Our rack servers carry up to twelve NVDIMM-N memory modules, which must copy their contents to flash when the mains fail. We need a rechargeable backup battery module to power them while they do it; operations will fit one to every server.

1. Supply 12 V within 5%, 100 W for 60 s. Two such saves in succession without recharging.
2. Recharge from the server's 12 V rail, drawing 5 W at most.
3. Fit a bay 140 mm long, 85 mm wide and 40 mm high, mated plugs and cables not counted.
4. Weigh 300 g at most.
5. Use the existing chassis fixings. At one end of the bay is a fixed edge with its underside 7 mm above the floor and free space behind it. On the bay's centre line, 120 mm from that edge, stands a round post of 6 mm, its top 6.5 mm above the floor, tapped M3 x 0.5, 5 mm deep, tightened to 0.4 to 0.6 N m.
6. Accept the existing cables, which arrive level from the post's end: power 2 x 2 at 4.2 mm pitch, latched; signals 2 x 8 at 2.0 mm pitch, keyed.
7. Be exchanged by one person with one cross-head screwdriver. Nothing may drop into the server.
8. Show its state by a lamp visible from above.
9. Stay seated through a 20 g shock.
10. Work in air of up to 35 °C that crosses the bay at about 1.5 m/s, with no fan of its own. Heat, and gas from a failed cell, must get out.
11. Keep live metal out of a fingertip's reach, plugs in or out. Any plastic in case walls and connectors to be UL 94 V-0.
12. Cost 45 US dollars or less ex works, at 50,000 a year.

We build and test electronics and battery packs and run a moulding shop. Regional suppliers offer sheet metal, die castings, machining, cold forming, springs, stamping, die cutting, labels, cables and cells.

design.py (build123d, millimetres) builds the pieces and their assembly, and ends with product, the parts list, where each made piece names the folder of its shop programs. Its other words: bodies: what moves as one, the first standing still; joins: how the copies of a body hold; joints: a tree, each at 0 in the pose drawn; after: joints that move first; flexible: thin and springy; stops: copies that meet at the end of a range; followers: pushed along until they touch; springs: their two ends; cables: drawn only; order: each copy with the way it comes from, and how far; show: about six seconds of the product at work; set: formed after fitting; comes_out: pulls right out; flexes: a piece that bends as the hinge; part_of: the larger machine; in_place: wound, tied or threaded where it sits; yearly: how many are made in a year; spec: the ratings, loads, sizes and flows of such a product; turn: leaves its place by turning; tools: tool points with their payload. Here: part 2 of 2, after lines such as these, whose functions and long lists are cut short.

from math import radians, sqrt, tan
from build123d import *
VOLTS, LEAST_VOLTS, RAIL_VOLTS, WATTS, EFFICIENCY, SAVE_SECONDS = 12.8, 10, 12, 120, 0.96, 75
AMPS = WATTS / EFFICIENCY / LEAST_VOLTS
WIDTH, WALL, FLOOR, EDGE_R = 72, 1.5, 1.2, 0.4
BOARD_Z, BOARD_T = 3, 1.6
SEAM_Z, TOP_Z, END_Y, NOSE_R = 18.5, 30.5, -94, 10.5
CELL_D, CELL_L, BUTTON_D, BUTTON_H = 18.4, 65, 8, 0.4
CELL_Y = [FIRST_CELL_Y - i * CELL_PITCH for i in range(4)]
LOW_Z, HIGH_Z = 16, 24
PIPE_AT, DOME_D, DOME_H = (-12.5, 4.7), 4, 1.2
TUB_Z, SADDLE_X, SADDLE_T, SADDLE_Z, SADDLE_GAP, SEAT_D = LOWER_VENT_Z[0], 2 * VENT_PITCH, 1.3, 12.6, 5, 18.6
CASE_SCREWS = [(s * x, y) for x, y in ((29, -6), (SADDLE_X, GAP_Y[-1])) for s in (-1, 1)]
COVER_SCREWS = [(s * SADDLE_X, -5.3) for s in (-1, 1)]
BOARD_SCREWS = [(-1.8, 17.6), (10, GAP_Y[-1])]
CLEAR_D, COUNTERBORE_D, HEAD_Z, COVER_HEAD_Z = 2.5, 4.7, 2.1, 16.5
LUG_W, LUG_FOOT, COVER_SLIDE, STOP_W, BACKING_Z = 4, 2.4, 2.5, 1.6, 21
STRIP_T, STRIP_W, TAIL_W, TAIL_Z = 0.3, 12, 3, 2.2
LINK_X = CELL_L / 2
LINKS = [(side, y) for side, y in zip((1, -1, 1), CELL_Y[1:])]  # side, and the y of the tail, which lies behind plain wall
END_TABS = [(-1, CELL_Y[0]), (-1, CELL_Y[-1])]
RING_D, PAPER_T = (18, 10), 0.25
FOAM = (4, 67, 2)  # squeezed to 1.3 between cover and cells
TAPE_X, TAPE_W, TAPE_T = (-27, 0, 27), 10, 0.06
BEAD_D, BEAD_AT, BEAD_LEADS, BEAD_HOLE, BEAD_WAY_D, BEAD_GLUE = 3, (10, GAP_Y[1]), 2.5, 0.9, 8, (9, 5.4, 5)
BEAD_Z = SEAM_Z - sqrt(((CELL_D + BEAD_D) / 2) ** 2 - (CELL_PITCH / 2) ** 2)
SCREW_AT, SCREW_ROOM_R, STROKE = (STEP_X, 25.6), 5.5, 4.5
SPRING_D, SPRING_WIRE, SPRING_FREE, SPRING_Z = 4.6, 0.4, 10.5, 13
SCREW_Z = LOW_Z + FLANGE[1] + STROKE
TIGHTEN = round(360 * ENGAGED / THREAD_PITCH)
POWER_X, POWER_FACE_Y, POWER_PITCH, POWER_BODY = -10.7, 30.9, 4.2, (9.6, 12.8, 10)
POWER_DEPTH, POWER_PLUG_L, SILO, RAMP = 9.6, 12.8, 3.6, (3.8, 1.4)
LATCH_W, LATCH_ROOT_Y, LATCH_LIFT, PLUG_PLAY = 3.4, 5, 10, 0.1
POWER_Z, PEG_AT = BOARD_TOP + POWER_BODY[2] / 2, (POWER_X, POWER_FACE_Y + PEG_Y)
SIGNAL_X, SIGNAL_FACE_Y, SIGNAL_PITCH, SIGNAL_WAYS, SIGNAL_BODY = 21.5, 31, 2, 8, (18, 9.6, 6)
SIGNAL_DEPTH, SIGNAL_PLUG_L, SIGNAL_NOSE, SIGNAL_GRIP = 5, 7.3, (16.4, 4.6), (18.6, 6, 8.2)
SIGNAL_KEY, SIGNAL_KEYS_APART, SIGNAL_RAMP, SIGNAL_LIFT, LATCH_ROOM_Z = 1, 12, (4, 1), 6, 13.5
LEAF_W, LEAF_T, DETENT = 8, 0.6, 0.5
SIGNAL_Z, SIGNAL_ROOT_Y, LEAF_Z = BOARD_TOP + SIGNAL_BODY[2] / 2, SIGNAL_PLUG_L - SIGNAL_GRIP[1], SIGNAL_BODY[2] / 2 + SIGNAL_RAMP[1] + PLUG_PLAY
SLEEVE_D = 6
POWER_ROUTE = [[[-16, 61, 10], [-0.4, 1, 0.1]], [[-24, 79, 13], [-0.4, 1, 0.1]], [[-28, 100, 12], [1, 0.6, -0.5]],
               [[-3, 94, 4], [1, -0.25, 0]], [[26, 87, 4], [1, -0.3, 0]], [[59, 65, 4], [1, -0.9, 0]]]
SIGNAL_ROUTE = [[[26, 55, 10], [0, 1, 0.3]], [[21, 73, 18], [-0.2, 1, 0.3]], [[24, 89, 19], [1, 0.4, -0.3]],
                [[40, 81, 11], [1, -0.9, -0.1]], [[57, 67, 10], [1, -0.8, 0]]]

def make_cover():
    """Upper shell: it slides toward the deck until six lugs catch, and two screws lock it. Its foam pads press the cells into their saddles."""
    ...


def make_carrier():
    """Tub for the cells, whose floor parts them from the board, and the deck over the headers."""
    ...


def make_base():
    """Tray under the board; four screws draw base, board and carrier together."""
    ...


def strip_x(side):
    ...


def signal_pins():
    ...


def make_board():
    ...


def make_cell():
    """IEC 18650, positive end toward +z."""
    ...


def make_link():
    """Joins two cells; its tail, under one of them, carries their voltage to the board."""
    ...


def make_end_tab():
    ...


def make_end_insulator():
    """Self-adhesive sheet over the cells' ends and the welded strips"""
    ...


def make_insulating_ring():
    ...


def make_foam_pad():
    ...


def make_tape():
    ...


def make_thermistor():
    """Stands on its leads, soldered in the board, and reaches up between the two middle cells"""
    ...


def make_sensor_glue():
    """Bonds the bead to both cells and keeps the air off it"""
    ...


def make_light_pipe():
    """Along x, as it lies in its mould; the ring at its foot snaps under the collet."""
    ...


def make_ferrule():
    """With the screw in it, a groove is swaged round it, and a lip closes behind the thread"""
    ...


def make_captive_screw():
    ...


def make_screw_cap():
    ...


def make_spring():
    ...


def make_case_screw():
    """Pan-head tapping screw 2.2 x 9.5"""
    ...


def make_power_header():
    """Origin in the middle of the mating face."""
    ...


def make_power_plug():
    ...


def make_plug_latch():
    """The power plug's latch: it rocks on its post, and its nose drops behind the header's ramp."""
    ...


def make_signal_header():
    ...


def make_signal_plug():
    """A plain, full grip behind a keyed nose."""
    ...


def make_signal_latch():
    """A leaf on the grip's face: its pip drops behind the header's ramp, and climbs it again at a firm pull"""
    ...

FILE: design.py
if __name__ == "__main__":
    cell, ring, link, end_tab = make_cell(), make_insulating_ring(), make_link(), make_end_tab()
    insulator, foam_pad, tape, case_screw = make_end_insulator(), make_foam_pad(), make_tape(), make_case_screw()
    screw_places = [(x, y, z) for places, z in ((CASE_SCREWS, HEAD_Z), (COVER_SCREWS, COVER_HEAD_Z), (BOARD_SCREWS, BOARD_Z)) for x, y in places]
    cell_places = [Location((0, y, SEAM_Z), (0, turn, 0)) for y, turn in zip(CELL_Y, (-90, 90, -90, 90))]
    middle_y = (CELL_Y[0] + CELL_Y[-1]) / 2
    assembly = Compound(children=[
        Location((0, 0, 0)) * make_carrier(),  # Carrier-1
        Location((0, 0, 0)) * make_cover(),  # Cover-1
        Location((0, 0, 0)) * make_base(),  # Base-1
        Location((0, 0, BOARD_Z)) * make_board(),  # Board-1
        *[place * cell for place in cell_places],  # Cell
        *[place * Pos(0, 0, CELL_L / 2 - BUTTON_H) * ring for place in cell_places],  # Insulating ring
        *[Location((strip_x(side), y, SEAM_Z), (90, 90, 0)) * link for side, y in LINKS],  # Link
        *[Location((strip_x(side), y, SEAM_Z), (90, 90, 0)) * end_tab for side, y in END_TABS],  # End tab
        *[Location((s * (LINK_X + STRIP_T + PAPER_T / 2), middle_y, SEAM_Z), (90, 90, 0)) * insulator for s in (-1, 1)],  # End insulator
        *[Location((x, middle_y, SEAM_Z)) * tape for x in TAPE_X],  # Tape
        *[Location((s * SADDLE_X, middle_y, TOP_Z - WALL - FOAM[2])) * foam_pad for s in (-1, 1)],  # Foam pad
        Location((*BEAD_AT, BEAD_Z)) * make_thermistor(),  # Thermistor-1
        Location((*BEAD_AT, BEAD_Z)) * make_sensor_glue(),  # Sensor glue-1
        Location((*PIPE_AT, LOW_Z), (0, -90, 0)) * make_light_pipe(),  # Light pipe-1
        Location((*SCREW_AT, LOW_Z)) * make_ferrule(),  # Ferrule-1
        Location((*SCREW_AT, SPRING_Z)) * make_spring(),  # Spring-1
        Location((*SCREW_AT, SCREW_Z)) * make_captive_screw(),  # Captive screw-1
        Location((*SCREW_AT, SCREW_Z)) * make_screw_cap(),  # Screw cap-1
        *[Location(place, (180, 0, 0)) * case_screw for place in screw_places],  # Case screw
        Location((POWER_X, POWER_FACE_Y, POWER_Z)) * make_power_header(),  # Power header-1
        Location((POWER_X, POWER_FACE_Y, POWER_Z)) * make_power_plug(),  # Power plug-1
        Location((POWER_X, POWER_FACE_Y, POWER_Z)) * make_plug_latch(),  # Plug latch-1
        Location((SIGNAL_X, SIGNAL_FACE_Y, SIGNAL_Z)) * make_signal_header(),  # Signal header-1
        Location((SIGNAL_X, SIGNAL_FACE_Y, SIGNAL_Z)) * make_signal_plug(),  # Signal plug-1
        Location((SIGNAL_X, SIGNAL_FACE_Y, SIGNAL_Z)) * make_signal_latch(),  # Signal latch-1
    ])


def copies(name, count):
    return [f"{name}-{i + 1}" for i in range(count)]


def harness(body, plug_end, wires, d, route):
    """Wires (across, up, colour) that leave a plug and gather in a braided sleeve with a taped end."""
    (x, y, z), (gather, way), widest = plug_end, route[0], max(wire[0] for wire in wires)
    points = [[body, *route[0]], *[["case", *point] for point in route[1:]]]  # the server's clips hold the sleeve, not the case
    return [*[{"d": d, "finish": f"{colour} plastic", "through": [
                [body, [x + across, y, z + up], [0, 1, 0]],
                [body, [gather[0] + across / widest, gather[1] + 1, gather[2] + up / 2], way]]} for across, up, colour in wires],
            {"d": SLEEVE_D, "finish": "black rubber", "through": points},
            {"d": SLEEVE_D + 0.4, "finish": "dark grey plastic", "through": points[:2]}]


POWER_WIRES = [(s * POWER_PITCH / 2, up * POWER_PITCH / 2, colour) for s, colour in ((-1, "yellow"), (1, "black")) for up in (-1, 1)]
SIGNAL_WIRES = [(x, SIGNAL_PITCH / 2, "black" if i else "red") for i, (x, _) in enumerate(signal_pins()[::2])]
UP, DOWN = [0, 0, 1], [0, 0, -1]
CASE = {"material": "PC-ABS V0", "finish": "#46464e plastic"}
STRIP = {"material": "copper", "finish": "nickel"}
PAPER = {"material": "card", "finish": "white card"}
PLUG = {"bought": "latched plug 2 x 2, 4.2 pitch, crimped on 16 AWG cable", "material": "PA6 V0", "finish": "#e8e6e0 plastic"}
SIGNAL_PLUG = {"bought": "keyed plug with friction latch 2 x 8, 2.0 pitch, crimped on 26 AWG cable", "material": "PA6 V0", "finish": "#e6dac6 plastic"}
WELDS = [("End tab-1", 1), ("Link-1", 1), ("Link-1", 2), ("Link-2", 2), ("Link-2", 3), ("Link-3", 3), ("Link-3", 4), ("End tab-2", 4)]
STRIPS = copies("Link", 3) + copies("End tab", 2)
SIDE_STRIPS = {-1: ["Link-2", "End tab-1", "End tab-2"], 1: ["Link-1", "Link-3"]}
SCREWS = copies("Case screw", 8)  # four for the base, two for the cover, two for the board

product = {
    "name": "NVDIMM-N backup battery module",
    "yearly": 50000,
    "part_of": "rack server",
    "pieces": {
        "Carrier": {"folder": "carrier", **CASE},
        "Cover": {"folder": "cover", **CASE},
        "Base": {"folder": "base", **CASE},
        "Board": {"folder": "board", "material": "FR4", "finish": "green"},
        "Link": {"folder": "link", **STRIP},
        "End tab": {"folder": "end_tab", **STRIP},
        "Insulating ring": {"folder": "insulating_ring", **PAPER},
        "End insulator": {"folder": "end_insulator", **PAPER},
        "Foam pad": {"folder": "foam_pad", "material": "foam", "finish": "white plastic"},
        "Light pipe": {"folder": "light_pipe", "material": "PC", "finish": "clear"},
        "Ferrule": {"folder": "ferrule", "material": "cold-heading steel C10C", "finish": "nickel", "set": True},
        "Spring": {"folder": "spring", "material": "stainless steel 304", "finish": "stainless steel"},
        "Captive screw": {"folder": "captive_screw", "material": "bolt steel 23MnB4", "finish": "nickel"},
        "Screw cap": {"folder": "screw_cap", "material": "PC-ABS V0", "finish": "#5b93d8 plastic"},
        "Case screw": {"bought": "TAPPING 2.2x9.5"},
        "Cell": {"bought": "LiFePO4 cell 18650, 3.2 V 1.1 Ah, 30 A", "material": "steel", "finish": "#5a1466 plastic", "grams": 40},
        "Tape": {"bought": "polyimide tape 10 x 0.06", "material": "PET", "finish": "#e09420 plastic", "flexible": True},
        "Thermistor": {"bought": "NTC thermistor 10 k, epoxy bead", "finish": "black plastic", "grams": 0.1},
        "Sensor glue": {"bought": "thermally conductive silicone adhesive", "material": "silicone", "finish": "white plastic", "grams": 0.2},
        "Power header": {"bought": "right-angle header 2 x 2, 4.2 pitch, 9 A a pin", "material": "PA6 V0", "finish": "white plastic", "grams": 2.5},
        "Power plug": {**PLUG, "grams": 2.5},
        "Plug latch": {**PLUG, "grams": 0.1, "flexible": True},
        "Signal header": {"bought": "right-angle shrouded header 2 x 8, 2.0 pitch, keyed, with latch ramp", "material": "PA6 V0", "finish": "#e6dac6 plastic", "grams": 1.5},
        "Signal plug": {**SIGNAL_PLUG, "grams": 1.2},
        "Signal latch": {**SIGNAL_PLUG, "grams": 0.1, "flexible": True},
    },
    "bodies": {"case": ["Carrier-1"], "screw": ["Captive screw-1", "Screw cap-1"], "power plug": ["Power plug-1"], "latch": ["Plug latch-1"],
               "signal plug": ["Signal plug-1"], "signal latch": ["Signal latch-1"]},
    "joins": [
        *[[strip, f"Cell-{n}", "weld"] for strip, n in WELDS],  # laser spot welds, from outside
        *[[part, "Board-1", "solder"] for part in STRIPS + ["Thermistor-1", "Power header-1", "Signal header-1"]],
        *[[ring, cell, "glue"] for ring, cell in zip(copies("Insulating ring", 4), copies("Cell", 4))],
        *[[tape, cell, "glue"] for tape in copies("Tape", 3) for cell in ("Cell-1", "Cell-4")],  # it also touches the middle cells
        *[[sheet, strip, "glue"] for sheet, strips in zip(copies("End insulator", 2), SIDE_STRIPS.values()) for strip in strips],
        *[["Sensor glue-1", part, "glue"] for part in ("Thermistor-1", "Cell-2", "Cell-3")],
        *[[cell, "Carrier-1", "glue"] for cell in copies("Cell", 4)],  # bedded in neutral-cure silicone in both saddles
        *[[pad, "Cover-1", "glue"] for pad in copies("Foam pad", 2)],
        ["Base-1", "Carrier-1", "snap"], ["Light pipe-1", "Carrier-1", "snap"], ["Ferrule-1", "Carrier-1", "press"],
        ["Screw cap-1", "Captive screw-1", "overmould"],
    ],
    "joints": [
        # after 0.3 of free travel the chassis post's thread ties slide to turn and holds the screw down
        {"name": "screw", "type": "turn-slide", "on": "case", "moves": "screw", "at": [*SCREW_AT, SCREW_Z], "axis": DOWN,
         "range": {"slide": [0, STROKE], "turn": [0, TIGHTEN]}},
        {"name": "power", "type": "slide", "on": "case", "moves": "power plug", "at": [POWER_X, POWER_FACE_Y, POWER_Z], "axis": [0, 1, 0],
         "range": [0, POWER_DEPTH + 3], "comes_out": True, "after": {"latch": LATCH_LIFT}},
        {"name": "signal", "type": "slide", "on": "case", "moves": "signal plug", "at": [SIGNAL_X, SIGNAL_FACE_Y, SIGNAL_Z], "axis": [0, 1, 0],
         "range": [0, SIGNAL_DEPTH + 3], "comes_out": True},
        {"name": "latch", "type": "hinge", "on": "power plug", "moves": "latch", "axis": [-1, 0, 0], "range": [0, LATCH_LIFT],
         "at": [POWER_X, POWER_FACE_Y + LATCH_ROOT_Y, POWER_Z + POWER_BODY[0] / 2], "flexes": "Plug latch-1"},
        {"name": "signal latch", "type": "hinge", "on": "signal plug", "moves": "signal latch", "axis": [-1, 0, 0], "range": [0, SIGNAL_LIFT],
         "at": [SIGNAL_X, SIGNAL_FACE_Y + SIGNAL_ROOT_Y, SIGNAL_Z + LEAF_Z + LEAF_T / 2], "flexes": "Signal latch-1"},
    ],
    "followers": [{"joint": "signal latch", "between": ["Signal latch-1", "Signal header-1"], "toward": -1}],
    "stops": [{"joint": "screw.slide", "at": 0, "between": ["Captive screw-1", "Ferrule-1"]},
              {"joint": "screw.slide", "at": STROKE, "between": ["Captive screw-1", "Ferrule-1"]},
              {"joint": "power", "at": 0, "between": ["Power plug-1", "Power header-1"]},
              {"joint": "signal", "at": 0, "between": ["Signal plug-1", "Signal header-1"]}],
    "springs": [{"copy": "Spring-1", "from": ["case", [*SCREW_AT, SPRING_Z]], "to": ["screw", [*SCREW_AT, SCREW_Z]]}],

    "cables": [*harness("power plug", (POWER_X, POWER_FACE_Y + POWER_PLUG_L, POWER_Z), POWER_WIRES, 2.2, POWER_ROUTE),
               *harness("signal plug", (SIGNAL_X, SIGNAL_FACE_Y + SIGNAL_PLUG_L, SIGNAL_Z), SIGNAL_WIRES, 1.2, SIGNAL_ROUTE)],

    "order": [
        {"put": ["Carrier-1"]},
        {"group": "captive screw", "steps": [
            {"put": ["Captive screw-1"]},
            {"put": ["Screw cap-1"], "from": UP, "travel": 5},  # moulded on
            {"put": ["Spring-1"], "from": DOWN, "travel": 20},
            {"put": ["Ferrule-1"], "from": DOWN, "travel": 15}]},
        {"put": ["@captive screw"], "from": UP, "travel": 25},
        {"put": ["Light pipe-1"], "from": UP, "travel": 25},
        {"group": "cells", "steps": [
            {"put": copies("Cell", 4)},
            {"put": ["Insulating ring-1", "Insulating ring-3"], "from": [-1, 0, 0], "travel": 5},
            {"put": ["Insulating ring-2", "Insulating ring-4"], "from": [1, 0, 0], "travel": 5},
            *[{"put": strips, "from": [side, 0, 0], "travel": 5} for side, strips in SIDE_STRIPS.items()],
            *[{"put": [sheet], "from": [side, 0, 0], "travel": 5} for sheet, side in zip(copies("End insulator", 2), SIDE_STRIPS)],
            {"put": copies("Tape", 3), "in_place": "wound"}]},
        {"put": ["@cells"], "from": UP, "travel": 35},
        {"group": "lid", "steps": [{"put": ["Cover-1"]}, {"put": copies("Foam pad", 2), "from": DOWN, "travel": 20}]},
        {"put": ["@lid"], "path": [[0, -COVER_SLIDE, 0], [0, 0, 25]]},
        {"put": SCREWS[4:6], "from": DOWN, "travel": 25},
        # with the closed pack on its back, the pins lead the board over the tails, which the floor holds in line; it is screwed down, and only then are the tails soldered
        {"group": "board", "steps": [{"put": ["Board-1"]}, {"put": ["Power header-1", "Signal header-1", "Thermistor-1"], "from": UP, "travel": 20}]},
        {"put": ["@board"], "from": DOWN, "travel": 20},
        {"put": SCREWS[6:], "from": DOWN, "travel": 15},
        {"put": ["Base-1"], "from": DOWN, "travel": 15},
        {"put": SCREWS[:4], "from": DOWN, "travel": 15},
        {"put": ["Sensor glue-1"], "in_place": "poured"},  # by a needle, through the top vent over the bead
        {"put": ["Power plug-1", "Plug latch-1"], "from": [0, 1, 0], "travel": 15},
        {"put": ["Signal plug-1", "Signal latch-1"], "from": [0, 1, 0], "travel": 15},
    ],
    "show": [
        {"move": {"screw.slide": STROKE, "screw.turn": TIGHTEN}, "seconds": 1.4},
        {"light": True, "seconds": 0.8},
        *[{"light": lit, "seconds": 0.2} for lit in (False, True, False, True, False)],
        {"move": {"latch": LATCH_LIFT}, "seconds": 0.4},
        {"move": {"power": POWER_DEPTH + 3, "signal": SIGNAL_DEPTH + 3}, "seconds": 0.9},
        {"move": {"screw.slide": 0, "screw.turn": 0}, "seconds": 1},
        {"move": {"power": 0, "signal": 0}, "seconds": 0.9},
        {"move": {"latch": 0}, "seconds": 0.3},
    ],
    "spec": {
        "volts": VOLTS, "watts": WATTS, "run_hours": SAVE_SECONDS / 3600, "grams": 270,
        "mates": [["Captive screw-1", "M3"]],
        # with both plugs out, the deck swings up about the toes, which are then drawn out
        "swap": {"pull": UP, "grip": "Carrier-1", "release": "screw", "tools": True, "undo": ["Captive screw-1"]},
        "air": {"in": [-1, 0, 0], "watts": 1, "rise": 15},  # while charging; a save loses 13 W or more, which the cells soak up
        "amps": {strip: AMPS for strip in STRIPS},
    },
}
